We are a hobby radio-control brand and have our products made under contract. Owners of small model helicopters, aeroplanes and cars ask for a fast, strong digital mini servo that runs straight off a two-cell lithium pack.

1. Volume: 12,000 a year.
2. At 7.4 V: stall torque 1.18 N·m, and 1,090°/s unloaded (60° in 0.055 s).
3. It must survive stalling for a few seconds at 8.4 V, 1.47 N·m on a 20 mm arm, and hold 0.25 N·m continuously.
4. Pulses of 800 to 2,200 µs command 165° of travel. Even when forced, the output must not turn through more than 200°. Free play at the output: 1° at most.
5. Supply: 6.0 to 8.4 V from the receiver, through a lead of at least 200 mm with a three-pole JR plug. The lead must stand a 10 N pull.
6. It drops into a tray opening of 35.5 × 15.5 mm and is held by four screws on 43 × 7.4 mm, in 4.2 mm holes.
7. Room: 24 mm below the tray face, 15 mm above it, 54 mm over the mounting ears.
8. Mass: 50 g at most.
9. Arms are our existing ones: 25-tooth, 6 mm spline, M3 centre screw, at least 3.5 mm of free spline.
10. It works in dust and grass clippings. It need not be waterproof.
11. Owners strip gears in crashes. The gears must be reachable with a hand screwdriver and no soldering.
12. Our gold colour must show on the body and must not flake. The top needs a flat area of at least 12 × 9 mm for our label.
13. The maker is a small precision machine shop. Its finest gear hob is module 0.3, and it cannot grind bores under 3 mm.

The designer's answer:

**What the stall does to a 15 mm body**

The tray opening fixes a body of 35 × 15 mm, with 0.25 mm free on each side. The hard case is the stall at 8.4 V: 1.47 N·m on a 20 mm arm is 73.5 N sideways on the spline, while the last gear mesh pushes on the same shaft. The hard case for heat is holding 0.25 N·m without end.

**A motor as wide as the case**

Torque times speed at the output is 1.18 N·m × 19 rad/s = 22.4 W, so the peak output power is a quarter of that, 5.6 W. With about 67% gear efficiency, the motor must give 8.4 W.

A 12 mm motor would leave proper walls beside it. For the volume of a 15 × 14.5 mm motor, though, it would have to be 22.7 mm long, and there are only 16.5 mm between the deck and the floor. I take the 15 mm coreless motor: 28,200 rpm, 11.4 mN·m and 4.9 A at stall.

Its bore is as wide as the body, so the side walls would run out to nothing. I cut a 3.6 mm window through each side, which ends the wall where it is still 0.22 mm thick. The motor itself closes the windows.

**Four stages on two pins**

The speed asks for 28,200 / 182 = 155:1. Three equal stages need 5.4:1 each. A ten-tooth pinion of module 0.4 would then drive a 54-tooth wheel, 21.6 mm across, which does not fit. Four stages do: 8:38, 11:40, 10:28 and 10:32 give 154.8:1.

Set out in one line, the centres add up to 30.6 mm. With the output wheel's 6.5 mm radius that makes 37 mm, against a 33 mm pocket. So the train folds back and forth between two pins. The first and third gears share the long pin, and the second stands on a hood over the motor pinion. The third wheel runs in a 4.9 mm waist of the output gear, with 0.19 mm between them.

The first two stages use module 0.3, the finest hob in the shop. At stall the last mesh carries 1.47 N·m / 6.4 mm = 230 N on a 3.6 mm face. I estimate about 700 MPa at the tooth roots, which rules out brass. All gears are case-hardened 16MnCr5, except the motor pinion. That one stays softer, in 42CrMo4, so that the motor's hardened knurl can cut into its bore.

On the two pins, each pinion's teeth run on into a toothed hole in its wheel, so the torque does not depend on a press fit alone. These pinions' bores are reamed to 2.03 mm for 2.01 mm dowels, since they cannot be ground.

The dowels are held at both ends. Held by the deck alone, in a seat 1.6 mm deep, the long one would be tilted by the last mesh with 244 N × 5.05 mm = 1,230 N·mm. That puts 6 × 1,230 / (2 × 1.6²) = 1,440 MPa on the seat's edge, far more than aluminium bears. The top case therefore has a seat for each.

**Bearings for the output**

The arm loads the shaft 3.65 mm above the upper bearing's middle, and the bearings stand 7.85 mm apart. With arm and mesh forces added in the worst direction for each, the upper one carries about 170 N and the lower 215 N. The upper, 6 × 10 × 2.5 mm, slips on over the 5.9 mm spline and is rated 218 N static. The lower, 4 × 9 × 2.5 mm, is rated 225 N. It sits inside the gear's hub on a hollow post, so it takes no extra height.

**Position sensing and the hard stop**

The potentiometer hangs under the deck. Its shaft passes up through the post into a D-shaped acetal insert in the output gear, which fits only one way round. It is linear over 220°.

A lug on the output gear runs in a curved track in the deck and stops 90° either side of neutral. The stop force is 1.47 N·m / 5.1 mm = 288 N. Over about 0.9 × 2.1 mm of contact that is 150 MPa on the aluminium, which 6061-T6 bears, as it yields at about 275 MPa. A pressed pin would need room and another joint; the lug is part of the gear.

**Three case pieces, milled**

With two case pieces, the deck would close off a blind box and either the motor or the gears could not be put in. A loose deck plate would add a joint between the gears and the case. I choose three pieces: the centre piece carries the deck, with gears above and motor and sensor below.

Holding 0.25 N·m takes about 1.2 A through 1.5 Ω, or 2.2 W. The case has about 40 cm² of surface, so at 10 W/m²K it runs some 55 K above the air. Plastic would hold the heat at the motor, and it would hardly fill a mould at the 0.22 mm window edges. All three pieces are milled from 6061-T6, and the centre one is anodised gold.

The deck's pin seats and bearing post are cut in one set-up. The motor bore comes from the other side, so the first mesh gets 0.045 mm of play and the others about 0.02 mm.

The output gear's spline, lug and socket leave a cutter no run-out. It is metal injection moulded, its teeth are hobbed, and its bearing seats are ground after hardening. The other gears are turned and hobbed.

**Board and lead**

The board lies on a ledge beside the motor, over a PET film and under a foam pad. The lead leaves through a rubber grommet with a keeper behind the walls of both cases. About 235 mm of lead is free between grommet and plug.

**Assembly and repair**

1. Press the pins into the deck, then fit the motor and potentiometer from below.
2. Drop in the first gear, then the second.
3. Lay the third wheel into the output gear's waist and lower both together.
4. Push the top case over the pins and spline.
5. Solder the inside wires beside the open case, then close the bottom.

Four M1.6 × 20 screws from below hold all three pieces. Taking them out frees the top case and the gears. The inside wires are long enough for the board to stay in the bottom case.

**Check against the brief**

- Volume, 12,000 a year: suits milling and hobbing; not costed.
- Stall torque: 11.4 mN·m × 154.8 × 0.67 = 1.18 N·m. To be tested, since the efficiency is an estimate.
- Speed: 182 rpm, 1,090°/s by ratio, with nothing to spare, and the gears' drag will take some of it. The motor must be wound with slightly fewer turns of the same wire, which leaves the stall torque as it is but draws more current. To be tested.
- Stall at 8.4 V: by calculation the bearings hold if the arm pushes level with the middle of the spline. The lower has only 4% in hand, which a push 1 mm higher almost uses up. How high the links sit on your arms is to be asked; a higher push needs a stronger lower bearing. Tooth flanks are also near their limit by estimate. To be tested. With nothing to limit the current, a long stall would burn the motor. At 8.4² / 1.5 Ω = 47 W its 1.5 g rotor, mostly copper, warms by some 80 K a second, so even a few seconds may be too long. I therefore have the control firmware cut the motor back to the continuous 0.25 N·m after one second of stall; from then on the arm yields to greater loads. The cut-back is still to be written and tested, and how long the winding stands, also when already warm, is to be tested.
- Continuous 0.25 N·m: the case comes near 80 °C in a 25 °C room, which burns fingers, and the winding gets hotter. Owners need a warning, and the winding's heat is to be worked out and tested.
- Travel: 180° between stops, met at stall torque; running into a stop at full speed is to be tested. The commanded 165° lies within the stops and the sensor's range, but the control firmware that sets it is still to be written and tested.
- Free play: about 0.7° by estimate. To be tested.
- Supply, 6.0 to 8.4 V: to be tested with the finished board. JR plug: met. Lead length: 235 mm for the 200 asked, met. 10 N pull: to be tested.
- Tray: the body and hole pattern fit. The grommet stands 5.6 mm out of the end and must be bent or tilted through the opening. To be tested.
- Room: 21.4 mm below the tray face (24 allowed), 13.2 mm above (15), 48.4 mm over the ears (54). Met.
- Mass: about 45 g of the 50 allowed: case 15.5, motor 13, gears and pins 8.5, the rest about 8. Met.
- Arm: 25 teeth, M3, 3.9 mm of free spline (at least 3.5). Met.
- Dust: close, lipped joints but no seals, and a 0.3 mm gap round the spline leads to the open upper bearing. That place needs a shielded bearing or a sealing ring, not yet in the model. To be tested.
- Gear access: four screws and no soldering for the three gears on the pins and the output gear. Met for these, but the screws need fresh thread lock afterwards. A wheel and its pinion are replaced as a pair, and the output gear with its lower bearing and insert. Missed for the motor pinion: it is pressed on its shaft and replaced with the motor, whose wires are soldered. Before release, these two wires need a plug at the board instead; room for it has to be worked out. It must carry the 8.4 V / 1.5 Ω = 5.6 A of a stall, and under the board, where the wires arrive, only 1.9 mm is free. The model still has them soldered, without the plug.
- Colour and label: gold anodised centre, whose colour lies in the metal's own oxide and can't flake like paint, and a 13.9 × 10.6 mm pad (12 × 9). Met.

design.py (build123d, millimetres) builds the pieces and their assembly, and ends with product, the parts list, where each made piece names the folder of its shop programs. Its other words: bodies: what moves as one, the first standing still; joins: how the copies of a body hold; joints: a tree, each at 0 in the pose drawn; couples: gears, screws, belts and cables; cables: drawn only; order: each copy with the way it comes from, and how far; show: about six seconds of the product at work; yearly: how many are made in a year; spec: the ratings, loads, sizes and flows of such a product; drives: what moves each axis; tools: tool points with their payload. Part 1 of 2:

FILE: design.py
"""High-voltage digital mini servo: coreless motor, four spur stages, three-piece aluminium case."""

import math
from functools import cache
from typing import NamedTuple

from build123d import *


class Gear(NamedTuple):
    """Involute teeth, one of them on +X; the tips are turned down by topping x module."""
    module: float
    teeth: int
    shift: float
    topping: float = 0
    pressure_angle: float = 20

    @property
    def pitch_d(self):
        return self.module * self.teeth

    @property
    def tip_d(self):
        return self.module * (self.teeth + 2 + 2 * self.shift - 2 * self.topping)

    @property
    def root_d(self):
        return self.module * (self.teeth - 2.5 + 2 * self.shift)


# Case
CASE_L, CASE_W, CORNER_R = 35, 15, 1.2
BOTTOM_H, CENTRE_H, TOP_H = 7.6, 10.9, 10.7
JOINT_Z = BOTTOM_H + CENTRE_H  # the upper joint face: datum of top case, centre case and gears
TOP_CHAMFER, BOTTOM_CHAMFER, LEAD_IN, EDGE_BREAK = 1.1, 0.3, 0.3, 0.2
OUTPUT_X = 7.4
BOSS_D, BOSS_H, BOSS_CHAMFER, BOSS_HOLE_D = 11.4, 1.5, 0.4, 6.5
TAB_SPAN, TAB_Z, TAB_T, TAB_R, TAB_CHAMFER, TAB_CHAMFER_X = 48.4, 2.9, 2, 0.6, 0.2, 19.5
MOUNT_PITCH, MOUNT_D, MOUNT_SLOT = (43, 7.4), 4.2, 2.6
PAD_X, PAD_L, PAD_W, PAD_R, PAD_H = -9.1, 13.9, 10.6, 1.3, 0.2
RECESS_X, RECESS_PITCH, RECESS_L, RECESS_W, RECESS_R, RECESS_DEPTH = -0.25, 4.6, 3.1, 2.1, 0.8, 0.3
WINDOW_W, WINDOW_TOP, WINDOW_SILL = 3.6, -0.5, 2.9
SCREW_PITCH, RELIEF_W, RELIEF_DEPTH = (31.6, 11.6), 3.2, 1.1
FILM_T, FILM_MARGIN = 0.1, 0.15

# Screws, all M1.6 and set with thread lock
SCREW_D, SCREW_LEAD, SCREW_CORE_D, SCREW_CLEAR_D = 1.6, 0.35, 1.25, 1.8
CASE_SCREW_L, SHORT_SCREW_L, TAP_DEPTH, TAP_DRILL_DEPTH = 20, 4, 3.6, 4.4
PAN_HEAD, LOW_HEAD = (3.2, 1.3), (2.8, 0.9)  # across, high
COUNTERSUNK_D, COUNTERSINK_D = 3, 3.2

# Gear train, 155 to 1, case-hardened steel but for the motor pinion, greased
# The shifts leave 0.02 of play in each mesh, and the topping leaves the pinions' tips a land of a quarter module.
# The first wheel is hobbed deeper and keeps full tips: its mesh has twice the play, since the motor stands less exactly than the pins.
MOTOR_PINION, WHEEL_1 = Gear(0.3, 8, 0.54, 0.11), Gear(0.3, 38, -0.75, -0.11)
PINION_1, WHEEL_2 = Gear(0.3, 11, 0.55, 0.05), Gear(0.3, 40, -0.65)
PINION_2, WHEEL_3 = Gear(0.4, 10, 0.65, 0.12), Gear(0.4, 28, -0.59)
PINION_3, OUTPUT_WHEEL = PINION_2, Gear(0.4, 32, -0.72)  # the second and third pinions are one part
WHEEL_1_FACE, WHEEL_2_FACE, WHEEL_3_FACE, OUTPUT_FACE = 0.85, 1.15, 1.75, 3.6
LONG_PIN_X = OUTPUT_X - (PINION_3.pitch_d + OUTPUT_WHEEL.pitch_d) / 2
SHORT_PIN_X = LONG_PIN_X - (PINION_1.pitch_d + WHEEL_2.pitch_d) / 2
MOTOR_X = LONG_PIN_X - (MOTOR_PINION.pitch_d + WHEEL_1.pitch_d) / 2
PIN_D, LONG_PIN_L, SHORT_PIN_L, LONG_PIN_Z, SHORT_PIN_Z = 2.01, 11, 8.5, -1.2, 1.5  # 2 mm dowels of the oversize grade
PIN_PRESS_D, PIN_SEAT_D = 2, 2.01  # the pins are pressed into the deck, and the top case pushes onto them
GEAR_BORE_D = 2.03  # as reamed; the wheel's press takes up to half of its play at the stub's end
PIN_PILOT_D, PIN_PILOT_DEPTH = 1.85, 0.5
STUB_PRESS = 0.02  # a pinion's teeth run on, turned down, into its wheel's toothed hole
STUB_1_D, STUB_1_L, PINION_1_FACE, WHEEL_1_PILOT_D = 3.6, 0.65, 1.45, 3
STUB_2_D, STUB_2_L, PINION_2_FACE, WHEEL_2_PILOT_D = 4.5, 0.9, 3.95, 3.65  # the third gear's too
SPACER_D, SPACER_H = 2.8, 0.3  # the first pinion's collar carries the third gear, and keeps its own teeth under the output wheel
CUP_D, BELL_D = 5.6, 7.2  # each wheel is cupped over the boss that holds its pin
MOTOR_PINION_Z, MOTOR_PINION_FACE = -0.25, 1.4
WHEEL_1_Z, WHEEL_2_Z = 0.2, 1.3

# Output gear, from the underside of its hub
SPLINE_TEETH, SPLINE_D, SPLINE_ROOT_D = 25, 5.9, 5.3  # standard 25-tooth, 6 mm servo spline
SPLINE_L, SPLINE_CHAMFER, SPLINE_LAND, SPLINE_FLANK = 4, 0.3, 0.1, 40
OUTPUT_Z, OUTPUT_L = 1.35, 14.75
ARM_SCREW_D, ARM_SCREW_LEAD, ARM_CORE_D, ARM_SINK_D = 3, 0.5, 2.5, 3.5  # M3 for the arm's screw
ARM_TAP_DEPTH, ARM_DRILL_DEPTH = 5.2, 6.2
HUB_D, HUB_H, SHOULDER_D, SHOULDER_T, SHOULDER_TOP = 11.1, 1.5, 6.6, 0.35, 7.75
WAIST_D = 4.9  # the third wheel runs in this waist, between the output wheel and the shoulder
GROOVE_W, RELIEF_D, NECK_D = 0.5, 5.6, 5.2  # run-outs of the grinding wheel
RING_RELIEF_D, RING_RELIEF_DEPTH, SEAT_MOUTH_D = 7.7, 0.15, 9.25
SOCKET_D, SOCKET_FLAT, INSERT_H = 4.4, 1.6, 1.6  # D-shaped socket for the drive insert; its flat, from the axis
INSERT_GRIP = 0.04  # so much tight across the socket and on the potentiometer's flat
STOP_LUG_BORE_D, STOP_LUG_H, STOP_LUG_ANGLE = 9.3, 2.45, 22  # a piece of the hub's rim runs on down into the deck
UPPER_BEARING, LOWER_BEARING = (6, 10, 2.5), (4, 9, 2.5)  # MR106 and 618/4: bore, outside, width
BEARING_PRESS, BEARING_SLIP, END_FLOAT = 0.01, 0.005, 0.1  # outer rings are pressed in, inner rings slip on

# Inside the top case
GEAR_ROOM_L, GEAR_ROOM_W, GEAR_ROOM_CUT, GEAR_ROOM_R, GEAR_ROOM_H = 33, 13.4, 3.9, 2.6, 9.4
LONG_BOSS_D, SHORT_BOSS_D = 5, 3.5
SEAT_TOP = OUTPUT_Z + SHOULDER_TOP + UPPER_BEARING[2] + END_FLOAT
SEAT_D, SEAT_RELIEF_D, SEAT_RELIEF_DEPTH = UPPER_BEARING[1] - BEARING_PRESS, 8.4, 0.15

# Deck of the centre case
DECK_Z, SPIGOT_PLAY = 1, 0.03
WHEEL_ROOM_D, PIN_BOSS_D, PIN_BOSS_TOP = 12, 5, 0.4  # the first wheel lies in a recess, down to the joint's level
HOOD_D, HOOD_TOP = 5.2, 3.75
PINION_ROOM_D, PINION_ROOM_TOP = 3.6, 1.35
COLLAR_D, POST_D, POST_TOP, POST_BORE_D = 5, LOWER_BEARING[0] - BEARING_SLIP, 3.75, 2.5
TRACK_R, TRACK_W, TRACK_Z, STOP_TRAVEL = 5.1, 1.5, -1.3, 180  # the stop lug meets the ends of its track 90 degrees either side of neutral

# Room of the electronics
BAY_LEFT, BAY_RIGHT, BAY_W, BAY_CUT, BAY_R = -0.1, 16.7, 13.4, 3.9, 2.2
LIP_T, LIP_H, LIP_GAP = 0.6, 1.2, 6
EAR_ROOM_W, EAR_ROOM_R = 5, 1.6
FLOOR_T, LEDGE_Z, LEDGE_W, WELL_D = 0.8, 2.8, 0.6, 12
CAP_ROOM_D, CAP_ROOM_Z = 14.4, 2.5  # the motor's cap dips below the sills and shuts the windows
HOLLOW_L, HOLLOW_W, HOLLOW_R = 8.8, 8.8, 2.6  # lightens the motor end
BOARD_T, BOARD_PLAY = 0.8, 0.2
FOAM_X, FOAM_Y, FOAM_L, FOAM_W, FOAM_T, FOAM_R, FOAM_SINK = 5.5, 0.8, 6, 6, 9, 0.8, 0.4
LEAD_PAD_X, LEAD_PAD_PITCH = 12.3, 1.9
MOTOR_PAD_X, MOTOR_WIRE_Y = 1.9, 2
POT_PAD_R, POT_PAD_ANGLE, POT_LUG_R, POT_LUG_ANGLE, POT_LUG_PITCH = 6.4, -42, 3.9, -60, 1.3
MOTOR_LOOP_R, POT_LOOP_R, POT_LOOP_X = 4, 1.9, 3  # the slack of the inside wires

# Motor
MOTOR_BORE_D, MOTOR_D, MOTOR_FACE_Z, CAN_L, CAP_D, CAP_H = 15, 14.96, -1.2, 13.8, 14.2, 0.7
MOTOR_NOSE_D, MOTOR_NOSE_H, MOTOR_SHAFT_D, KNURL_D = 3, 0.8, 1, 1.1  # the knurl cuts into the pinion's drilled bore
MOTOR_PCD, MOTOR_HOLES = 10, 3  # the hole under the first wheel stays empty
CAN_WALL, CAN_FRONT, CAP_T, MAGNET_D, MAGNET_L = 0.9, 2.6, 1.6, 11, 7.6
WINDING_D, WINDING_T, WINDING_L, COMMUTATOR_D = 12.7, 0.6, 8.8, 2.4
MOTOR_LUG_X, MOTOR_LUG_Y, MOTOR_LUG_H = 3.4, 1.5, 1.4

# Potentiometer
POT_FACE_Z, POT_D, POT_H, POT_NOSE_D, POT_NOSE_H = -2.7, 9, 4.9, 5, 1.5
POT_EARS = [(7.4, 0), (6.2, 215)]  # radius, angle: unlike, so that it fits one way only
POT_EAR_T, POT_LUG_H = 1.5, 1.2
POT_SHAFT_D, POT_SHAFT_L, POT_FLAT, POT_FLAT_L = 2.4, 8.2, 0.6, 1.8  # D-shaft; its flat, from the axis

# Grommet, lead and plug
NOTCH_W, NOTCH_H = 4.8, 2.8
LEAD_Z = BOTTOM_H - NOTCH_H / 2
FLANGE_W, FLANGE_H, FLANGE_T = 6.6, 4.2, 1.5
NOSE_ROOT, NOSE_TIP, GROMMET_L = (5.4, 3, 0.5), (4.7, 2.5, 1.1), 5.6
KEEPER_LIP, KEEPER_T = 1, 1.2  # behind the walls of both cases
KEEPER_ROOM_W, KEEPER_ROOM_R, KEEPER_ROOM_Z = 8.2, 0.8, 3.6
NECK_SQUEEZE, LEAD_GRIP = 0.4, 0.2  # the neck is so much larger than its notch, the way so much smaller than the lead
WIRE_D, MOTOR_WIRE_D, POT_WIRE_D = 1.1, 0.9, 0.6
PLUG_L, PLUG_W, PLUG_T, PLUG_PITCH, PLUG_PIN = 13.2, 7.6, 2.6, 2.54, 0.64  # standard JR servo plug
PLUG_CELL, PLUG_FRONT, PLUG_KEY = 1.8, 0.8, 0.5
PLUG_WINDOW_X, LANCE_X, LANCE_L, LANCE_SLIT = 4.9, 6.8, 3.4, 0.25
GRIP_L, GRIP_FAR, GRIP_NEAR, SIDE_NOTCH = 3.8, 0.9, 0.2, 0.3
CONTACT_W, CRIMP_D, CRIMP_L = 1.7, 1.5, 5
PLUG_AT, PLUG_YAW, PLUG_ROLL = (-15.6, -70.3, 6.3), 13, 45
LEAD_PATH = [(29.8, -1.8, 5.9), (34.2, -6.8, 5), (38.5, -14.6, 4), (40.1, -22.6, 3.1), (39.2, -33.6, 2.3),
             (36.4, -44.4, 1.9), (31.8, -54.5, 1.7), (25.1, -62.3, 1.7), (17.2, -65.8, 1.7), (9.1, -66.7, 1.7),
             (0.7, -65.8, 1.7), (-6.9, -63.6, 1.7), (-14.2, -59.4, 1.7), (-19.7, -53.5, 1.7), (-23.7, -45.7, 1.7),
             (-24.1, -37, 1.8), (-20.7, -29.1, 2), (-14.1, -24.6, 2.3), (-5.2, -24, 2.7), (4.1, -25.6, 3.2),
             (12.8, -30.5, 3.8), (18.3, -39.4, 4.5), (18.6, -48, 5), (15.3, -54.8, 5.5), (9.5, -60.5, 6)]

# Heights of the gears above the upper joint face
PINION_1_L, PINION_2_L = STUB_1_L + PINION_1_FACE + SPACER_H, STUB_2_L + PINION_2_FACE
PINION_3_TOP = PIN_BOSS_TOP + PINION_1_L + PINION_2_L
WHEEL_3_TOP = PINION_3_TOP - STUB_2_L + WHEEL_3_FACE
CUP_1, CUP_2, CUP_3 = PIN_BOSS_TOP - WHEEL_1_Z, HOOD_TOP - WHEEL_2_Z, WHEEL_3_FACE - STUB_2_L  # depths
LONG_BOSS_Z, SHORT_BOSS_Z = PINION_3_TOP + END_FLOAT, HOOD_TOP + PINION_2_L + END_FLOAT
SOCKET_Z = LOWER_BEARING[2] + RING_RELIEF_DEPTH  # above the output gear's hub face

UP = (Align.CENTER, Align.CENTER, Align.MIN)
DOWN = (Align.CENTER, Align.CENTER, Align.MAX)


def polar(radius, angle, x=0):
    return x + radius * math.cos(math.radians(angle)), radius * math.sin(math.radians(angle))


def four(pitch):
    return [(i * pitch[0] / 2, j * pitch[1] / 2) for i, j in ((1, 1), (-1, 1), (-1, -1), (1, -1))]


CASE_SCREWS, MOUNT_HOLES = four(SCREW_PITCH), four(MOUNT_PITCH)
LOWER_SEATS = [(LONG_PIN_X, PIN_BOSS_TOP, LONG_PIN_Z), (SHORT_PIN_X, HOOD_TOP, SHORT_PIN_Z)]  # x, mouth, floor
UPPER_SEATS = [(LONG_PIN_X, LONG_BOSS_Z, LONG_PIN_Z + LONG_PIN_L + END_FLOAT / 2),
               (SHORT_PIN_X, SHORT_BOSS_Z, SHORT_PIN_Z + SHORT_PIN_L + END_FLOAT / 2)]
MOTOR_SCREWS = [polar(MOTOR_PCD / 2, side * 360 / MOTOR_HOLES, MOTOR_X) for side in (1, -1)]
POT_SCREWS = [polar(*ear, OUTPUT_X) for ear in POT_EARS]
LEAD_PADS = [(LEAD_PAD_X, k * LEAD_PAD_PITCH) for k in (-1, 0, 1)]  # ground, supply, signal
MOTOR_PADS = [(MOTOR_PAD_X, side * MOTOR_WIRE_Y) for side in (1, -1)]


def pot_row(radius, angle, x=OUTPUT_X):
    """Three places in a row, square to a radius of the potentiometer."""
    middle = Vector(polar(radius, angle, x))
    return [tuple(middle + Vector(polar(k * POT_LUG_PITCH, angle + 90)))[:2] for k in (-1, 0, 1)]


POT_PADS = pot_row(POT_PAD_R, POT_PAD_ANGLE)  # 5 V, wiper, ground


# Sketches that several features share

def level(sketch, z):
    return Plane.XY.offset(z) * sketch


def section(*corners):
    """Half the section of a round piece, from (diameter, z) corners."""
    with BuildSketch(Plane.XZ) as half:
        with BuildLine():
            Polyline([(d / 2, z) for d, z in corners], close=True)
        make_face()
    return half.sketch


def rounded_box(length, width, radius, x=0, y=0):
    with BuildSketch() as box:
        with Locations((x, y)):
            RectangleRounded(length, width, radius)
    return box.sketch


def case_outline():
    return rounded_box(CASE_L, CASE_W, CORNER_R)


def tab_outline():
    return rounded_box(TAB_SPAN, CASE_W, TAB_R)


def label_pad(inset=0):
    return rounded_box(PAD_L - 2 * inset, PAD_W - 2 * inset, PAD_R - inset, PAD_X)


def recess(side):
    return rounded_box(RECESS_L, RECESS_W, RECESS_R, RECESS_X, side * RECESS_PITCH / 2)


def stop_track(angle, x=0):
    """A curved slot about the output axis, its middle on +X."""
    with BuildSketch() as track:
        with BuildLine():
            path = CenterArc((x, 0), TRACK_R, -angle / 2, angle)
        SlotArc(path, TRACK_W)
    return track.sketch


def d_shape(d, flat):
    """A circle with one flat, on +X."""
    with BuildSketch() as shape:
        Circle(d / 2)
        with Locations((flat + d / 2, 0)):
            Rectangle(d, d, mode=Mode.SUBTRACT)
    return shape.sketch


def gear_room(inset=0):
    """The top case's pocket, its corners cut off round the screws."""
    x, y = GEAR_ROOM_L / 2, GEAR_ROOM_W / 2
    with BuildSketch() as room:
        Rectangle(2 * x, 2 * y)
        chamfer(room.vertices(), GEAR_ROOM_CUT)
        offset(amount=-GEAR_ROOM_R, kind=Kind.INTERSECTION)
        offset(amount=GEAR_ROOM_R - inset)
    return room.sketch


def bay(inset=0):
    """The bottom case's pocket for the board, its outer corners cut off round the screws."""
    with BuildSketch() as room:
        with Locations(((BAY_LEFT + BAY_RIGHT) / 2, 0)):
            Rectangle(BAY_RIGHT - BAY_LEFT, BAY_W)
        chamfer(room.vertices().group_by(Axis.X)[-1], BAY_CUT)
        offset(amount=-BAY_R, kind=Kind.INTERSECTION)
        offset(amount=BAY_R - inset)
    return room.sketch


def hollow():
    return rounded_box(HOLLOW_L, HOLLOW_W, HOLLOW_R, MOTOR_X - HOLLOW_L / 2)


def end_pocket(width, radius):
    """A pocket that squares off the bay at the lead's end."""
    return rounded_box(EAR_ROOM_W, width, radius, BAY_RIGHT - EAR_ROOM_W / 2)


WINDOW_Y = math.sqrt(MOTOR_BORE_D ** 2 - WINDOW_W ** 2) / 2  # where a window's jamb meets the motor bore


def windows():
    """Both motor windows."""
    with BuildSketch() as both:
        with Locations([(MOTOR_X, side * (WINDOW_Y + WINDOW_W / 2)) for side in (1, -1)]):
            SlotCenterToCenter(WINDOW_W, WINDOW_W, rotation=90)
    return both.sketch


@cache
def tooth_gaps(gear):
    """All the gaps between a gear's teeth: two involute flanks and a round root each."""
    angle = math.radians(gear.pressure_angle)
    base, root, tip = gear.pitch_d / 2 * math.cos(angle), gear.root_d / 2, gear.tip_d / 2 + 0.02
    thickness = gear.module * (math.pi / 2 + 2 * gear.shift * math.tan(angle))

    def flank(radius, side):
        roll = math.acos(min(base / radius, 1))
        half_tooth = thickness / gear.pitch_d + math.tan(angle) - angle - math.tan(roll) + roll
        return polar(radius, side * math.degrees(math.pi / gear.teeth - half_tooth))

    foot = root + gear.module / 4
    start = max(foot, base)
    with BuildSketch() as gap:
        with BuildLine():
            for side in (1, -1):
                Spline([flank(start + (tip - start) * (k / 5) ** 1.5, side) for k in range(6)])
                Line(flank(tip, side), (tip + gear.module, 0))
                if start > foot:
                    Line(flank(foot, side), flank(start, side))
            ThreePointArc(flank(foot, 1), (root, 0), flank(foot, -1))
        make_face()
    with BuildSketch() as gaps:
        with PolarLocations(0, gear.teeth, start_angle=180 / gear.teeth):
            add(gap.sketch)
    return gaps.sketch


def toothed_hole(pinion, stub_d, pilot_d):
    """The broached hole in a wheel that takes its pinion's stub."""
    with BuildSketch() as hole:
        Circle((stub_d - STUB_PRESS) / 2)
        add(tooth_gaps(pinion), mode=Mode.SUBTRACT)
        Circle(pilot_d / 2)
    return hole.sketch


def edges_at(part, z):
    return part.edges().filter_by_position(Axis.Z, z - 0.001, z + 0.001)


def circles(part, d, z):
    return edges_at(part, z).filter_by(GeomType.CIRCLE).filter_by(lambda edge: abs(2 * edge.radius - d) < 0.001)


def point_h(d, angle=140):
    """Height of a drill's point."""
    return d / 2 / math.tan(math.radians(angle / 2))


# The case

def make_top_case():
    with BuildPart() as top:
        # Body with its chamfered roof
        extrude(case_outline(), TOP_H)
        chamfer(edges_at(top, TOP_H), TOP_CHAMFER)
        # Mounting tabs; their edge chamfer stops short of the body
        with BuildPart(mode=Mode.PRIVATE) as tabs:
            extrude(level(tab_outline(), TAB_Z), TAB_T)
            chamfer(edges_at(tabs, TAB_Z + TAB_T), TAB_CHAMFER)
            with Locations((0, 0, TAB_Z)):
                Box(2 * TAB_CHAMFER_X, CASE_W, TAB_T, align=UP)
        add(tabs.part)
        with Locations([(x, y, TAB_Z + TAB_T) for x, y in MOUNT_HOLES]):
            CounterSinkHole(MOUNT_D / 2, MOUNT_D / 2 + TAB_CHAMFER, TAB_T, 90)
        with BuildSketch(Plane.XY.offset(TAB_Z)):
            with Locations([(math.copysign(TAB_SPAN / 2, x), y) for x, y in MOUNT_HOLES]):
                Rectangle(TAB_SPAN - MOUNT_PITCH[0], MOUNT_SLOT)
        extrude(amount=TAB_T, mode=Mode.SUBTRACT)
        # Bearing boss, label pad and two recesses
        with Locations((OUTPUT_X, 0, TOP_H)):
            Cylinder(BOSS_D / 2, BOSS_H, align=UP)
        chamfer(edges_at(top, TOP_H + BOSS_H), BOSS_CHAMFER)
        extrude(level(label_pad(), TOP_H), PAD_H)
        for side in (1, -1):
            extrude(level(recess(side), TOP_H), -RECESS_DEPTH, mode=Mode.SUBTRACT)
        # Gear room, and the bosses that hold the pins' upper ends
        extrude(gear_room(), GEAR_ROOM_H, mode=Mode.SUBTRACT)
        chamfer(top.faces().sort_by(Axis.Z)[0].inner_wires().edges(), LEAD_IN)
        for (x, mouth, floor), boss_d in zip(UPPER_SEATS, (LONG_BOSS_D, SHORT_BOSS_D)):
            with Locations((x, 0, mouth)):
                Cylinder(boss_d / 2, GEAR_ROOM_H - mouth, align=UP)
                Cylinder(PIN_SEAT_D / 2, floor - mouth, align=UP, mode=Mode.SUBTRACT)
                Cylinder(PIN_PILOT_D / 2, floor + PIN_PILOT_DEPTH - mouth, align=UP, mode=Mode.SUBTRACT)
            chamfer(circles(top, PIN_SEAT_D, mouth), LEAD_IN)
        # Seat of the MR106 bearing, relieved over its inner ring
        with Locations((OUTPUT_X, 0, 0)):
            Cylinder(SEAT_D / 2, SEAT_TOP, align=UP, mode=Mode.SUBTRACT)
            Cylinder(SEAT_RELIEF_D / 2, SEAT_TOP + SEAT_RELIEF_DEPTH, align=UP, mode=Mode.SUBTRACT)
            Cylinder(BOSS_HOLE_D / 2, TOP_H + BOSS_H, align=UP, mode=Mode.SUBTRACT)
        chamfer(circles(top, SEAT_D, GEAR_ROOM_H), LEAD_IN)
        # Tapped holes for the case screws
        with Locations(CASE_SCREWS):
            Cylinder(SCREW_D / 2, TAP_DEPTH, align=UP, mode=Mode.SUBTRACT)
            Cylinder(SCREW_CORE_D / 2, TAP_DRILL_DEPTH, align=UP, mode=Mode.SUBTRACT)
    return top.part


def make_centre_case():
    with BuildPart() as centre:
        extrude(case_outline(), -CENTRE_H)
        # The deck is the spigot for the top case
        extrude(gear_room(SPIGOT_PLAY), DECK_Z)
        chamfer(edges_at(centre, DECK_Z), LEAD_IN)
        # Hood over the motor pinion
        with Locations((SHORT_PIN_X, 0, DECK_Z)):
            Cylinder(HOOD_D / 2, HOOD_TOP - DECK_Z, align=UP)
        chamfer(edges_at(centre, HOOD_TOP), LEAD_IN)
        # Post of the 618/4 bearing, and the track of the stop lug
        with Locations((OUTPUT_X, 0, DECK_Z)):
            Cylinder(COLLAR_D / 2, OUTPUT_Z - DECK_Z, align=UP)
            Cylinder(POST_D / 2, POST_TOP - DECK_Z, align=UP)
        chamfer(circles(centre, POST_D, POST_TOP), LEAD_IN)
        extrude(level(stop_track(STOP_TRAVEL + STOP_LUG_ANGLE, OUTPUT_X), TRACK_Z), DECK_Z - TRACK_Z, mode=Mode.SUBTRACT)
        # Recess for the first wheel, which drops in past the hood, and the boss of the long pin
        with Locations((LONG_PIN_X, 0, 0)):
            Cylinder(WHEEL_ROOM_D / 2, HOOD_TOP, align=UP, mode=Mode.SUBTRACT)
            Cylinder(PIN_BOSS_D / 2, PIN_BOSS_TOP, align=UP)
        # Two lips that locate the bottom case, and the room between them
        extrude(level(bay(SPIGOT_PLAY), -CENTRE_H), -LIP_H)
        chamfer(edges_at(centre, -CENTRE_H - LIP_H), LEAD_IN)
        with Locations((0, 0, -CENTRE_H)):
            Box(CASE_L, LIP_GAP, LIP_H, align=DOWN, mode=Mode.SUBTRACT)
        extrude(level(bay(LIP_T), POT_FACE_Z), -CENTRE_H, mode=Mode.SUBTRACT)
        # Pockets for the potentiometer's long ear and for the grommet's keeper
        extrude(level(end_pocket(EAR_ROOM_W, EAR_ROOM_R), POT_FACE_Z), -CENTRE_H, mode=Mode.SUBTRACT)
        extrude(level(end_pocket(KEEPER_ROOM_W, KEEPER_ROOM_R), KEEPER_LIP + EDGE_BREAK - CENTRE_H), -CENTRE_H, mode=Mode.SUBTRACT)
        # Motor bore, windows, room for the pinion, and countersunk screw holes
        with Locations((MOTOR_X, 0, MOTOR_FACE_Z)):
            Cylinder(MOTOR_BORE_D / 2, CENTRE_H, align=DOWN, mode=Mode.SUBTRACT)
            Cylinder(PINION_ROOM_D / 2, PINION_ROOM_TOP - MOTOR_FACE_Z, align=UP, mode=Mode.SUBTRACT)
        extrude(level(windows(), WINDOW_TOP), -CENTRE_H, mode=Mode.SUBTRACT)
        extrude(level(hollow(), MOTOR_FACE_Z), -CENTRE_H, mode=Mode.SUBTRACT)
        with Locations([(x, y, DECK_Z) for x, y in MOTOR_SCREWS]):
            CounterSinkHole(SCREW_CLEAR_D / 2, COUNTERSINK_D / 2, DECK_Z - MOTOR_FACE_Z, 90)
        # Seats of the gear pins
        for x, mouth, floor in LOWER_SEATS:
            with Locations((x, 0, mouth)):
                Cylinder(PIN_PRESS_D / 2, mouth - floor, align=DOWN, mode=Mode.SUBTRACT)
                Cylinder(PIN_PILOT_D / 2, mouth - floor + PIN_PILOT_DEPTH, align=DOWN, mode=Mode.SUBTRACT)
            chamfer(circles(centre, PIN_PRESS_D, mouth), EDGE_BREAK)
        # Pilot, shaft hole and tapped holes for the potentiometer
        with Locations((OUTPUT_X, 0, POT_FACE_Z)):
            Cylinder(POT_NOSE_D / 2, POT_NOSE_H + EDGE_BREAK, align=UP, mode=Mode.SUBTRACT)
            Cylinder(POST_BORE_D / 2, POST_TOP - POT_FACE_Z, align=UP, mode=Mode.SUBTRACT)
        chamfer(circles(centre, POT_NOSE_D, POT_FACE_Z), LEAD_IN)
        with Locations(POT_SCREWS):
            Hole(SCREW_D / 2)
        with Locations(CASE_SCREWS):
            Hole(SCREW_CLEAR_D / 2)
    return centre.part


def corner_reliefs():
    """Open corners that sink the heads of the case screws."""
    with BuildSketch() as reliefs:
        with Locations([(x + math.copysign(RELIEF_W, x), y + math.copysign(RELIEF_W, y)) for x, y in CASE_SCREWS]):
            RectangleRounded(3 * RELIEF_W, 3 * RELIEF_W, RELIEF_W / 2)
    return reliefs.sketch


def make_bottom_case():
    with BuildPart() as bottom:
        extrude(case_outline(), BOTTOM_H)
        chamfer(edges_at(bottom, 0), BOTTOM_CHAMFER)
        # Pocket with a ledge for the board
        extrude(level(bay(), LEDGE_Z), BOTTOM_H, mode=Mode.SUBTRACT)
        chamfer(bottom.faces().sort_by(Axis.Z)[-1].inner_wires().edges(), LEAD_IN)
        extrude(level(bay(LEDGE_W), FLOOR_T), BOTTOM_H, mode=Mode.SUBTRACT)
        # Motor bore with its windows, wells for the motor's cap and lugs, and the way for its wires
        with Locations((MOTOR_X, 0, WINDOW_SILL)):
            Cylinder(MOTOR_BORE_D / 2, BOTTOM_H, align=UP, mode=Mode.SUBTRACT)
        with Locations((MOTOR_X, 0, CAP_ROOM_Z)):
            Cylinder(CAP_ROOM_D / 2, BOTTOM_H, align=UP, mode=Mode.SUBTRACT)
        extrude(level(windows(), WINDOW_SILL), BOTTOM_H, mode=Mode.SUBTRACT)
        extrude(level(hollow(), FLOOR_T), BOTTOM_H, mode=Mode.SUBTRACT)
        with Locations((MOTOR_X, 0, FLOOR_T)):
            Cylinder(WELL_D / 2, BOTTOM_H, align=UP, mode=Mode.SUBTRACT)
        with Locations((0, 0, FLOOR_T)):
            Box(-2 * MOTOR_X, LIP_GAP, BOTTOM_H, align=UP, mode=Mode.SUBTRACT)
        # Notch for the grommet, with its lead-in, and the pocket for its keeper
        extrude(level(end_pocket(KEEPER_ROOM_W, KEEPER_ROOM_R), KEEPER_ROOM_Z), BOTTOM_H, mode=Mode.SUBTRACT)
        with BuildSketch(Plane.YZ.offset(CASE_L / 2)):
            with Locations((0, BOTTOM_H)):
                Rectangle(NOTCH_W, NOTCH_H, align=(Align.CENTER, Align.MAX))
                Trapezoid(NOTCH_W + 2 * LEAD_IN, LEAD_IN, 45, rotation=180, align=(Align.CENTER, Align.MIN))
        extrude(amount=-NOTCH_W, mode=Mode.SUBTRACT)
        # Screw holes and their corner reliefs
        extrude(corner_reliefs(), RELIEF_DEPTH, mode=Mode.SUBTRACT)
        with Locations(CASE_SCREWS):
            Hole(SCREW_CLEAR_D / 2)
    return bottom.part


# The gears

def make_motor_pinion():
    with BuildPart() as pinion:
        Cylinder(MOTOR_PINION.tip_d / 2, MOTOR_PINION_FACE, align=UP)
        extrude(tooth_gaps(MOTOR_PINION), MOTOR_PINION_FACE, mode=Mode.SUBTRACT)
        Hole(MOTOR_SHAFT_D / 2)
        chamfer(circles(pinion, MOTOR_SHAFT_D, 0), EDGE_BREAK)
    return pinion.part


def stub_pinion(gear, face, stub_d, stub_l, spacer_h=0):
    """A pinion that stands on its stub, bored to run on a gear pin."""
    with BuildPart() as pinion:
        Cylinder(stub_d / 2, stub_l, align=UP)
        with Locations((0, 0, stub_l)):
            Cylinder(gear.tip_d / 2, face, align=UP)
        chamfer(circles(pinion, stub_d, 0), LEAD_IN)
        extrude(tooth_gaps(gear), stub_l + face, mode=Mode.SUBTRACT)
        if spacer_h:
            with Locations((0, 0, stub_l + face)):
                Cylinder(SPACER_D / 2, spacer_h, align=UP)
        Hole(GEAR_BORE_D / 2)
        chamfer(circles(pinion, GEAR_BORE_D, 0), EDGE_BREAK)
    return pinion.part


def make_first_pinion():
    return stub_pinion(PINION_1, PINION_1_FACE, STUB_1_D, STUB_1_L, SPACER_H)


def make_second_pinion():
    return stub_pinion(PINION_2, PINION_2_FACE, STUB_2_D, STUB_2_L)


def make_third_pinion():
    return make_second_pinion()


HOLE_1, HOLE_2 = (PINION_1, STUB_1_D, WHEEL_1_PILOT_D), (PINION_2, STUB_2_D, WHEEL_2_PILOT_D)


def cupped_wheel(gear, face, cup, hub_l, hole):
    """A wheel that stands on the rim of its cup; a cup deeper than the face makes it a bell."""
    with BuildPart() as wheel:
        Cylinder(gear.tip_d / 2, face, align=UP)
        if cup > face:
            Cylinder(BELL_D / 2, cup + hub_l, align=UP)
            chamfer(circles(wheel, BELL_D, cup + hub_l), EDGE_BREAK)
        Cylinder(CUP_D / 2, cup, align=UP, mode=Mode.SUBTRACT)
        extrude(tooth_gaps(gear), face, mode=Mode.SUBTRACT)
        extrude(toothed_hole(*hole), cup + hub_l, mode=Mode.SUBTRACT)
    return wheel.part


def make_first_wheel():
    return cupped_wheel(WHEEL_1, WHEEL_1_FACE, CUP_1, STUB_1_L, HOLE_1)


def make_second_wheel():
    """A bell that covers the hood and rests on it."""
    return cupped_wheel(WHEEL_2, WHEEL_2_FACE, CUP_2, STUB_2_L, HOLE_2)


def make_third_wheel():
    return cupped_wheel(WHEEL_3, WHEEL_3_FACE, CUP_3, STUB_2_L, HOLE_2)


WHEEL_TOP, SPLINE_Z = HUB_H + OUTPUT_FACE, OUTPUT_L - SPLINE_L
JOURNAL_D, RECESS_D = UPPER_BEARING[0] - BEARING_SLIP, LOWER_BEARING[1] - BEARING_PRESS


def spline_grooves():
    depth = (SPLINE_D - SPLINE_ROOT_D) / 2 + 0.02
    with BuildSketch() as grooves:
        with PolarLocations(SPLINE_ROOT_D / 2, SPLINE_TEETH):
            mouth = SPLINE_LAND / 2 + depth * math.tan(math.radians(SPLINE_FLANK))
            Polygon((0, -SPLINE_LAND / 2), (depth, -mouth), (depth, mouth), (0, SPLINE_LAND / 2), align=None)
    return grooves.sketch


def stop_lug():
    """Its ends are rounded as those of its track."""
    with BuildSketch() as lug:
        Circle(HUB_D / 2)
        Circle(STOP_LUG_BORE_D / 2, mode=Mode.SUBTRACT)
        add(stop_track(STOP_LUG_ANGLE), mode=Mode.INTERSECT)
    return lug.sketch


def make_output_gear():
    recess_h, waist_top = LOWER_BEARING[2], SHOULDER_TOP - SHOULDER_T
    with BuildPart() as gear:
        # Hub, wheel, waist, shoulder, journal for the MR106 bearing between two grooves, and spline
        revolve(section((0, 0), (HUB_D, 0), (HUB_D, HUB_H), (OUTPUT_WHEEL.tip_d, HUB_H), (OUTPUT_WHEEL.tip_d, WHEEL_TOP),
                        (WAIST_D, WHEEL_TOP), (WAIST_D, waist_top), (SHOULDER_D, waist_top), (SHOULDER_D, SHOULDER_TOP),
                        (RELIEF_D, SHOULDER_TOP), (RELIEF_D, SHOULDER_TOP + GROOVE_W),
                        (JOURNAL_D, SHOULDER_TOP + GROOVE_W), (JOURNAL_D, SPLINE_Z - GROOVE_W),
                        (NECK_D, SPLINE_Z - GROOVE_W), (NECK_D, SPLINE_Z),
                        (SPLINE_D, SPLINE_Z), (SPLINE_D, OUTPUT_L), (0, OUTPUT_L)), Axis.Z)
        chamfer(circles(gear, SPLINE_D, OUTPUT_L), SPLINE_CHAMFER)
        extrude(stop_lug(), -STOP_LUG_H)
        extrude(level(tooth_gaps(OUTPUT_WHEEL), HUB_H), OUTPUT_FACE, mode=Mode.SUBTRACT)
        extrude(level(spline_grooves(), SPLINE_Z), SPLINE_L, mode=Mode.SUBTRACT)
        # Tapped hole for the arm's screw
        with Locations((0, 0, OUTPUT_L)):
            CounterSinkHole(ARM_SCREW_D / 2, ARM_SINK_D / 2, ARM_TAP_DEPTH, 90)
            Hole(ARM_CORE_D / 2, ARM_DRILL_DEPTH)
        with Locations((0, 0, OUTPUT_L - ARM_DRILL_DEPTH)):
            Cone(0, ARM_CORE_D / 2, point_h(ARM_CORE_D), align=DOWN, mode=Mode.SUBTRACT)
        # Seat of the 618/4 bearing with its lead-in, relieved over its inner ring, and the socket for the drive insert
        Cylinder(RECESS_D / 2, recess_h, align=UP, mode=Mode.SUBTRACT)
        Cone(SEAT_MOUTH_D / 2, RECESS_D / 2, LEAD_IN, align=UP, mode=Mode.SUBTRACT)
        Cylinder(RING_RELIEF_D / 2, SOCKET_Z, align=UP, mode=Mode.SUBTRACT)
        extrude(level(d_shape(SOCKET_D, SOCKET_FLAT), SOCKET_Z), INSERT_H, mode=Mode.SUBTRACT)
    return gear.part


def make_drive_insert():
    """Hard plastic, D-shaped outside and in: it keys the potentiometer's shaft to the output gear, one way round."""
    with BuildPart() as insert:
        with BuildSketch():
            add(d_shape(SOCKET_D + INSERT_GRIP, SOCKET_FLAT + INSERT_GRIP / 2))
            add(d_shape(POT_SHAFT_D, POT_FLAT - INSERT_GRIP), mode=Mode.SUBTRACT)
        extrude(amount=INSERT_H)
        chamfer(insert.faces().sort_by(Axis.Z)[0].inner_wires().edges(), LEAD_IN)
        chamfer(insert.faces().sort_by(Axis.Z)[-1].outer_wire().edges(), LEAD_IN)
    return insert.part


# Board, soft pieces and films

def board_outline():
    return bay(BOARD_PLAY)


def insulator_outline():
    return bay(LEDGE_W + FILM_MARGIN)


def foam_outline():
    return rounded_box(FOAM_L, FOAM_W, FOAM_R)


def label_outline():
    return rounded_box(PAD_L - 2 * FILM_MARGIN, PAD_W - 2 * FILM_MARGIN, PAD_R - FILM_MARGIN)


def make_board():
    with BuildPart() as board:
        extrude(board_outline(), BOARD_T)
    return board.part


def make_insulator():
    with BuildPart() as film:
        extrude(insulator_outline(), FILM_T)
    return film.part


def make_board_pad():
    """Drawn at its free height; it is squeezed by 30% between the potentiometer and the controller."""
    with BuildPart() as pad:
        extrude(foam_outline(), FOAM_T)
    return pad.part


def make_label():
    with BuildPart() as film:
        extrude(label_outline(), FILM_T)
    return film.part


NECK_L = CASE_L / 2 - BAY_RIGHT


def wire_way():
    """The section of the ribbon's way through the grommet."""
    with BuildSketch(Plane.YZ) as way:
        SlotOverall(3 * WIRE_D - LEAD_GRIP, WIRE_D - LEAD_GRIP)
    return way.sketch


def grommet_body():
    with BuildPart() as body:
        # Flange and tapered nose outside the case
        with BuildSketch(Plane.YZ):
            RectangleRounded(FLANGE_W, FLANGE_H, NOSE_ROOT[2])
        extrude(amount=FLANGE_T)
        fillet(body.faces().sort_by(Axis.X)[-1].edges(), 0.3)
        for x, size in ((FLANGE_T, NOSE_ROOT), (GROMMET_L, NOSE_TIP)):
            with BuildSketch(Plane.YZ.offset(x)):
                RectangleRounded(*size)
        loft()
        # Neck in the wall, and the keeper behind it, with a lead-in for each case's wall
        with BuildSketch(Plane.YZ):
            Rectangle(NOTCH_W + NECK_SQUEEZE, NOTCH_H + NECK_SQUEEZE)
        extrude(amount=-NECK_L)
        with BuildPart(mode=Mode.PRIVATE) as keeper:
            with BuildSketch(Plane.YZ.offset(-NECK_L)):
                Rectangle(NOTCH_W + 2 * KEEPER_LIP, NOTCH_H + 2 * KEEPER_LIP)
            extrude(amount=-KEEPER_T)
            chamfer(keeper.faces().sort_by(Axis.X)[-1].edges().filter_by(Axis.Y), EDGE_BREAK)
        add(keeper.part)
    return body.part


def make_grommet():
    with BuildPart() as grommet:
        add(grommet_body())
        extrude(wire_way(), GROMMET_L, both=True, mode=Mode.SUBTRACT)
    return grommet.part


# Bought parts

def make_motor_can():
    """Steel can with its fixed magnet; the origin lies in the mounting face."""
    inside, bore = MOTOR_D - 2 * CAN_WALL, MOTOR_SHAFT_D + 0.04
    with BuildPart() as can:
        Cylinder(MOTOR_D / 2, CAN_L, align=DOWN)
        fillet(edges_at(can, 0), 0.5)
        chamfer(edges_at(can, -CAN_L), LEAD_IN)
        Cylinder(MOTOR_NOSE_D / 2, MOTOR_NOSE_H, align=UP)
        with Locations((0, 0, -CAN_FRONT)):
            Cylinder(inside / 2, CAN_L, align=DOWN, mode=Mode.SUBTRACT)
            Cylinder(MAGNET_D / 2, MAGNET_L, align=DOWN)
        Hole(bore / 2)
        with PolarLocations(MOTOR_PCD / 2, MOTOR_HOLES):
            Hole(SCREW_D / 2, CAN_FRONT)
    return can.part


def make_motor_cap():
    """Brush holder with two solder lugs; the origin lies in the can's rim."""
    with BuildPart() as cap:
        Cylinder(CAP_D / 2, CAP_H, align=DOWN)
        Cylinder(MOTOR_D / 2 - CAN_WALL, CAP_T - CAP_H, align=UP)
        with Locations([(MOTOR_LUG_X, side * MOTOR_LUG_Y, -CAP_H) for side in (1, -1)]):
            Box(0.3, 1.2, MOTOR_LUG_H, align=DOWN)
    return cap.part


def make_motor_rotor():
    """Shaft, commutator and hollow winding; the shaft's knurl is drawn plain, over its crests"""
    shaft_top = MOTOR_PINION_Z + MOTOR_PINION_FACE - MOTOR_FACE_Z
    foot, mouth = CAP_T - CAP_H - CAN_L, -CAN_FRONT - 0.3
    with BuildPart() as rotor:
        with Locations((0, 0, mouth)):
            Cylinder(WINDING_D / 2, WINDING_L, align=DOWN)
            Cylinder(WINDING_D / 2 - WINDING_T, WINDING_L - WINDING_T, align=DOWN, mode=Mode.SUBTRACT)
        with Locations((0, 0, foot + END_FLOAT)):
            Cylinder(COMMUTATOR_D / 2, -CAN_FRONT - MAGNET_L - foot - 2 * END_FLOAT, align=UP)
            Cylinder(MOTOR_SHAFT_D / 2, shaft_top - foot - END_FLOAT, align=UP)
        with Locations((0, 0, shaft_top)):
            Cylinder(KNURL_D / 2, MOTOR_PINION_FACE, align=DOWN)
    return rotor.part


def make_potentiometer():
    with BuildPart() as pot:
        Cylinder(POT_D / 2, POT_H, align=DOWN)
        Cylinder((POT_NOSE_D - 0.06) / 2, POT_NOSE_H, align=UP)
        chamfer(edges_at(pot, POT_NOSE_H), LEAD_IN)
        with BuildSketch():
            for radius, angle in POT_EARS:
                SlotCenterPoint(polar(radius * 3 / 4, angle), polar(radius, angle), PAN_HEAD[0])
                with Locations(polar(radius, angle)):
                    Circle(SCREW_CLEAR_D / 2, mode=Mode.SUBTRACT)
        extrude(amount=-POT_EAR_T)
        with Locations([(x, y, -POT_H) for x, y in pot_row(POT_LUG_R, POT_LUG_ANGLE, 0)]):
            Box(0.3, 0.8, POT_LUG_H, rotation=(0, 0, POT_LUG_ANGLE), align=DOWN)
        with Locations((0, 0, POT_NOSE_H)):
            Hole((POT_SHAFT_D + 0.04) / 2, POT_NOSE_H + POT_H / 2)
    return pot.part


def make_potentiometer_shaft():
    with BuildPart() as shaft:
        Cylinder(POT_SHAFT_D / 2, POT_H / 2 - END_FLOAT, align=DOWN)
        Cylinder(POT_SHAFT_D / 2, POT_SHAFT_L, align=UP)
        chamfer(edges_at(shaft, POT_SHAFT_L), LEAD_IN)
        with Locations((POT_FLAT + POT_SHAFT_D / 2, 0, POT_SHAFT_L)):
            Box(POT_SHAFT_D, POT_SHAFT_D, POT_FLAT_L, align=DOWN, mode=Mode.SUBTRACT)
    return shaft.part


def bearing_ring(size, outer):
    """The inner ring of an open bearing, or the outer one with balls and cage as one band"""
    bore, outside, width = size
    land, lip = bore + (outside - bore) / 4, outside - (outside - bore) / 4
    with BuildPart() as ring:
        if outer:
            revolve(section((outside, 0), (outside, width), (lip, width), (lip, width - 0.15), (land + 0.04, width - 0.15),
                            (land + 0.04, 0.15), (lip, 0.15), (lip, 0)), Axis.Z)
        else:
            revolve(section((bore, 0), (land, 0), (land, width), (bore, width)), Axis.Z)
        chamfer(ring.edges().filter_by(GeomType.CIRCLE).group_by(SortBy.RADIUS)[-1 if outer else 0], 0.1)
    return ring.part


def make_upper_inner_ring():
    return bearing_ring(UPPER_BEARING, False)


def make_upper_outer_ring():
    return bearing_ring(UPPER_BEARING, True)


def make_lower_inner_ring():
    return bearing_ring(LOWER_BEARING, False)


def make_lower_outer_ring():
    return bearing_ring(LOWER_BEARING, True)


def gear_pin(length):
    with BuildPart() as pin:
        Cylinder(PIN_D / 2, length, align=UP)
        chamfer(edges_at(pin, 0), 0.1)
        chamfer(edges_at(pin, length), LEAD_IN)
    return pin.part


def make_long_pin():
    return gear_pin(LONG_PIN_L)


def make_short_pin():
    return gear_pin(SHORT_PIN_L)


def cross_recess(z):
    with BuildSketch(Plane.XY.offset(z)) as cross:
        Rectangle(1.6, 0.4)
        Rectangle(0.4, 1.6)
    return cross.sketch


def pan_screw(length, head_d, head_h):
    with BuildPart() as screw:
        Cylinder(head_d / 2, head_h, align=UP)
        fillet(edges_at(screw, head_h), head_h / 2)
        Cylinder(SCREW_D / 2, length, align=DOWN)
        chamfer(edges_at(screw, -length), EDGE_BREAK)
        extrude(cross_recess(head_h), -0.7, mode=Mode.SUBTRACT)
    return screw.part


def make_case_screw():
    return pan_screw(CASE_SCREW_L, *LOW_HEAD)


def make_potentiometer_screw():
    return pan_screw(SHORT_SCREW_L, *PAN_HEAD)


def make_motor_screw():
    with BuildPart() as screw:
        Cone(SCREW_D / 2, COUNTERSUNK_D / 2, (COUNTERSUNK_D - SCREW_D) / 2, align=DOWN)
        Cylinder(SCREW_D / 2, SHORT_SCREW_L, align=DOWN)
        chamfer(edges_at(screw, -SHORT_SCREW_L), EDGE_BREAK)
        extrude(cross_recess(0), -0.5, mode=Mode.SUBTRACT)
    return screw.part


ALONG = (Align.MIN, Align.CENTER, Align.CENTER)
POLES = [k * PLUG_PITCH for k in (1, 0, -1)]  # brown, red, orange


def make_plug_housing():
    """Along X from its mating face; a lance in the upper wall holds each contact."""
    with BuildPart() as plug:
        Box(PLUG_L, PLUG_W, PLUG_T, align=ALONG)
        chamfer(plug.edges().filter_by(Axis.X).group_by(Axis.Z)[0], PLUG_KEY)
        with Locations((PLUG_L - GRIP_L, (GRIP_FAR - GRIP_NEAR) / 2, 0)):
            Box(GRIP_L, PLUG_W + GRIP_FAR + GRIP_NEAR, PLUG_T, align=ALONG)
        with Locations((PLUG_WINDOW_X, -PLUG_W / 2, 0)):
            Box(LANCE_X - PLUG_WINDOW_X, 2 * SIDE_NOTCH, PLUG_T, align=ALONG, mode=Mode.SUBTRACT)
        with Locations([(0, y, 0) for y in POLES]):
            Box(PLUG_FRONT, PLUG_PIN + 0.2, PLUG_PIN + 0.2, align=ALONG, mode=Mode.SUBTRACT)
            with Locations((PLUG_FRONT, 0, 0)):
                Box(PLUG_L, PLUG_CELL, PLUG_CELL, align=ALONG, mode=Mode.SUBTRACT)
            with Locations((PLUG_WINDOW_X, 0, PLUG_T / 2)):
                Box(LANCE_X - PLUG_WINDOW_X, PLUG_CELL, PLUG_CELL, align=ALONG, mode=Mode.SUBTRACT)
            with Locations([(LANCE_X, side * (PLUG_CELL - LANCE_SLIT) / 2, PLUG_T / 2) for side in (1, -1)]):
                Box(LANCE_L, LANCE_SLIT, PLUG_CELL, align=ALONG, mode=Mode.SUBTRACT)
            with Locations((LANCE_X, 0, PLUG_CELL / 2)):
                Box(0.6, PLUG_CELL - 2 * LANCE_SLIT, 0.6, align=ALONG)
    return plug.part


def make_plug_contact():
    box_l = LANCE_X - PLUG_FRONT
    with BuildPart() as contact:
        Box(box_l, CONTACT_W, CONTACT_W, align=ALONG)
        fillet(contact.edges().filter_by(Axis.X), 0.4)
        Box(box_l - 0.5, PLUG_PIN, PLUG_PIN, align=ALONG, mode=Mode.SUBTRACT)
        with BuildSketch(Plane.YZ.offset(box_l)):
            Circle(WIRE_D / 2)
        extrude(amount=CRIMP_L / 2)
        with BuildSketch(Plane.YZ.offset(box_l + CRIMP_L / 2)):
            Circle(CRIMP_D / 2)
        extrude(amount=CRIMP_L / 2)
    return contact.part


# Places

def meshed(gear, turn, mate, direction):
    """The turn at which a mate, lying in that direction, meshes with a gear at its turn."""
    return (direction + 180 + 180 / mate.teeth - (turn - direction) * gear.teeth / mate.teeth) % (360 / mate.teeth)


TURN_3 = meshed(OUTPUT_WHEEL, 0, PINION_3, 180)
TURN_2 = meshed(WHEEL_3, TURN_3, PINION_2, 180)
TURN_1 = meshed(WHEEL_2, TURN_2, PINION_1, 0)
MOTOR_TURN = meshed(WHEEL_1, TURN_1, MOTOR_PINION, 180)
PLUG_PLACE = Pos(PLUG_AT) * Rot(Z=PLUG_YAW) * Rot(X=PLUG_ROLL)
OVER = Rot(X=180)


def at(x, z, turn=0, y=0):
    """A place measured from the upper joint face."""
    return Location((x, y, JOINT_Z + z), (0, 0, turn))

if __name__ == "__main__":
    case_screw, motor_screw, pot_screw = make_case_screw(), make_motor_screw(), make_potentiometer_screw()
    contact = make_plug_contact()
    assembly = Compound(children=[
        at(0, 0) * make_centre_case(),  # Centre case-1
        at(0, 0) * make_top_case(),  # Top case-1
        Location((0, 0, 0)) * make_bottom_case(),  # Bottom case-1
        *[Location((x, y, RELIEF_DEPTH)) * OVER * case_screw for x, y in CASE_SCREWS],  # Case screw
        at(PAD_X, TOP_H + PAD_H) * make_label(),  # Label-1
        at(MOTOR_X, MOTOR_FACE_Z) * make_motor_can(),  # Motor can-1
        at(MOTOR_X, MOTOR_FACE_Z - CAN_L) * make_motor_cap(),  # Motor cap-1
        at(MOTOR_X, MOTOR_FACE_Z) * make_motor_rotor(),  # Motor rotor-1
        *[at(x, DECK_Z - (COUNTERSINK_D - COUNTERSUNK_D) / 2, y=y) * motor_screw for x, y in MOTOR_SCREWS],  # Motor screw
        at(MOTOR_X, MOTOR_PINION_Z, MOTOR_TURN) * make_motor_pinion(),  # Motor pinion-1
        at(LONG_PIN_X, LONG_PIN_Z) * make_long_pin(),  # Long pin-1
        at(SHORT_PIN_X, SHORT_PIN_Z) * make_short_pin(),  # Short pin-1
        at(LONG_PIN_X, WHEEL_1_Z, TURN_1) * make_first_wheel(),  # First wheel-1
        at(LONG_PIN_X, PIN_BOSS_TOP, TURN_1) * make_first_pinion(),  # First pinion-1
        at(SHORT_PIN_X, WHEEL_2_Z + END_FLOAT / 2, TURN_2) * make_second_wheel(),  # Second wheel-1
        at(SHORT_PIN_X, HOOD_TOP + END_FLOAT / 2, TURN_2) * make_second_pinion(),  # Second pinion-1
        at(LONG_PIN_X, WHEEL_3_TOP, TURN_3) * OVER * make_third_wheel(),  # Third wheel-1
        at(LONG_PIN_X, PINION_3_TOP, TURN_3) * OVER * make_third_pinion(),  # Third pinion-1
        at(OUTPUT_X, OUTPUT_Z) * make_output_gear(),  # Output gear-1
        at(OUTPUT_X, OUTPUT_Z + SOCKET_Z) * make_drive_insert(),  # Drive insert-1
        at(OUTPUT_X, OUTPUT_Z) * make_lower_inner_ring(),  # Lower inner ring-1
        at(OUTPUT_X, OUTPUT_Z) * make_lower_outer_ring(),  # Lower outer ring-1
        at(OUTPUT_X, SEAT_TOP - UPPER_BEARING[2]) * make_upper_inner_ring(),  # Upper inner ring-1
        at(OUTPUT_X, SEAT_TOP - UPPER_BEARING[2]) * make_upper_outer_ring(),  # Upper outer ring-1
        at(OUTPUT_X, POT_FACE_Z) * make_potentiometer(),  # Potentiometer-1
        at(OUTPUT_X, POT_FACE_Z) * make_potentiometer_shaft(),  # Potentiometer shaft-1
        *[at(x, POT_FACE_Z - POT_EAR_T, y=y) * OVER * pot_screw for x, y in POT_SCREWS],  # Potentiometer screw
        Location((0, 0, FLOOR_T)) * make_insulator(),  # Insulator-1
        Location((0, 0, LEDGE_Z)) * make_board(),  # Board-1
        Location((FOAM_X, FOAM_Y, LEDGE_Z + BOARD_T - FOAM_SINK)) * make_board_pad(),  # Board pad-1
        Location((CASE_L / 2, 0, LEAD_Z)) * make_grommet(),  # Grommet-1
        PLUG_PLACE * make_plug_housing(),  # Plug housing-1
        *[PLUG_PLACE * Location((PLUG_FRONT, y, 0)) * contact for y in POLES],  # Plug contact
    ])


# Wiring; the stripped ends in the board are drawn with their insulation

def wire(d, finish, *points):
    """A cable through (place, direction) points, all on the case."""
    return {"d": d, "finish": finish, "through": [["case", list(Vector(p)), list(Vector(way).normalized())] for p, way in points]}


def lead_wire(k, finish):
    """Wire k of the ribbon (0 ground, 1 supply, 2 signal): it leaves the grommet flat and runs on edge to the plug."""
    side, (pad_x, pad_y) = 1 - k, LEAD_PADS[k]
    bend_r, tip_x = LEAD_Z - LEDGE_Z, CASE_L / 2 + GROMMET_L
    run = [Vector(tip_x + 2.5, 0.1, LEAD_Z) + Vector(0, -0.8, 0.6) * side * WIRE_D]
    run += [Vector(p) + Vector(0, 0, side * WIRE_D) for p in LEAD_PATH]
    tip = Vector(tip_x, -side * WIRE_D, LEAD_Z)
    mouth, crimp = [(PLUG_PLACE * Pos(x, POLES[k], 0)).position for x in (PLUG_L, LANCE_X + CRIMP_L)]
    ways = [(after - here).normalized() + (here - before).normalized() for before, here, after in zip([tip] + run, run, run[1:] + [mouth])]
    return wire(WIRE_D, finish, ((pad_x, pad_y, LEDGE_Z), (0, 0, 1)), ((pad_x + bend_r + 0.2, -side * WIRE_D, LEAD_Z), (1, 0, 0)),
                (tip, (1, 0, 0)), *zip(run, ways), (mouth, crimp - mouth), (crimp, crimp - mouth))


def motor_wire(k, finish):
    """About 27 long: it makes one turn in the well under the motor, over or under its fellow."""
    side, (x, y), pad_z = 2 * k - 1, MOTOR_PADS[k], LEDGE_Z - MOTOR_WIRE_D / 2
    z = pad_z - 0.1 - k * MOTOR_WIRE_D
    loop = [((*polar(MOTOR_LOOP_R, side * angle, MOTOR_X), z), polar(1, side * (angle + 90))) for angle in (90, 135, 180, 225, 270)]
    return wire(MOTOR_WIRE_D, finish, ((MOTOR_X + MOTOR_LUG_X, side * MOTOR_LUG_Y, z), polar(1, side * 110)), *loop,
                ((MOTOR_X + WELL_D / 2, y, z), polar(1, side * 15)), ((x, y, pad_z), (1, 0, 0)))


def pot_wire(k, finish):
    """21 to 25 long: it folds into a hairpin beside the pad."""
    (x, y), (pad_x, pad_y) = pot_row(POT_LUG_R, POT_LUG_ANGLE)[k], POT_PADS[k]
    top, board = JOINT_Z + POT_FACE_Z - POT_H - POT_LUG_H, LEDGE_Z + BOARD_T
    low = top - 2 * POT_LOOP_R
    return wire(POT_WIRE_D, finish, ((x, y, top), (-1, 0, 0)), ((POT_LOOP_X, y, top), (-1, 0, 0)),
                ((POT_LOOP_X - POT_LOOP_R, y, top - POT_LOOP_R), BELOW), ((POT_LOOP_X, y, low), (1, 0, 0)),
                ((pad_x - low + board, pad_y, low), (1, 0, 0)), ((pad_x, pad_y, board), BELOW))


def hinge(name, x, **more):
    return {"name": name, "type": "hinge", "on": "case", "moves": name, "at": [x, 0, JOINT_Z + HOOD_TOP], "axis": [0, 0, 1], **more}


def stage(follows, drive, pinion, wheel, *between):
    return {"follows": follows, "drive": drive, "ratio": -wheel.teeth / pinion.teeth, "between": list(between)}


def put(*copies, way=(0, 0, 1), travel=20):
    return {"put": list(copies), "from": list(way), "travel": travel}


def numbered(name, count):
    return [f"{name}-{k + 1}" for k in range(count)]


def screw_thread(male, start, end):
    return {"male": male, "d": SCREW_D, "pitch": SCREW_LEAD, "from": list(start), "to": list(end)}


BELOW = (0, 0, -1)
TRAVEL = 165  # degrees, for pulses of 800 to 2200 microseconds
STALL_TORQUE, MOST_TORQUE, ARM_L = 1.18, 1.47, 20  # N m at 7.4 V and at 8.4 V
ALUMINIUM, GEAR_STEEL, ACETAL = "aluminium 6061-T6", "case-hardening steel 16MnCr5", "acetal (POM)"
MOTOR_PINION_STEEL = "alloy steel 42CrMo4"  # tempered as sold, about 30 HRC: softer than the motor's knurled shaft
MOTOR = f"coreless DC motor 15 x 14.5, 7.4 V, 28200 rpm, 11.4 mNm and 4.9 A at stall, hardened 1 mm shaft knurled to {KNURL_D}"
POTENTIOMETER = "servo potentiometer 5 kOhm linear over 220 degrees, 9 mm, D-shaft"
DOWEL = "hardened and ground dowel pin, 0.01 oversize, one end chamfered"
PLUG = "JR servo plug, 3 poles at 2.54 mm, gilt crimp contacts"
# Static ratings 218 and 225 N. Stall at 8.4 V on a 20 mm arm puts 170 N at most on the upper one and 215 N on the lower.
# The steel hub closes the lower one by about 0.007, so it has the wide radial play of 0.013 to 0.02.
UPPER_TYPE, LOWER_TYPE = "ball bearing MR106 6x10x2.5", "open ball bearing 618/4 4x9x2.5, static rating 225 N, radial play MC5"

product = {
    "name": "High-voltage digital mini servo",
    "yearly": 12000,
    "pieces": {
        "Top case": {"folder": "top_case", "material": ALUMINIUM, "finish": "aluminium"},
        "Centre case": {"folder": "centre_case", "material": ALUMINIUM, "finish": "#e8a02c anodised"},
        "Bottom case": {"folder": "bottom_case", "material": ALUMINIUM, "finish": "aluminium"},
        "Motor pinion": {"folder": "motor_pinion", "material": MOTOR_PINION_STEEL, "finish": "steel"},
        "First wheel": {"folder": "first_wheel", "material": GEAR_STEEL, "finish": "steel"},
        "First pinion": {"folder": "first_pinion", "material": GEAR_STEEL, "finish": "steel"},
        "Second wheel": {"folder": "second_wheel", "material": GEAR_STEEL, "finish": "steel"},
        "Second pinion": {"folder": "second_pinion", "material": GEAR_STEEL, "finish": "steel"},
        "Third wheel": {"folder": "third_wheel", "material": GEAR_STEEL, "finish": "steel"},
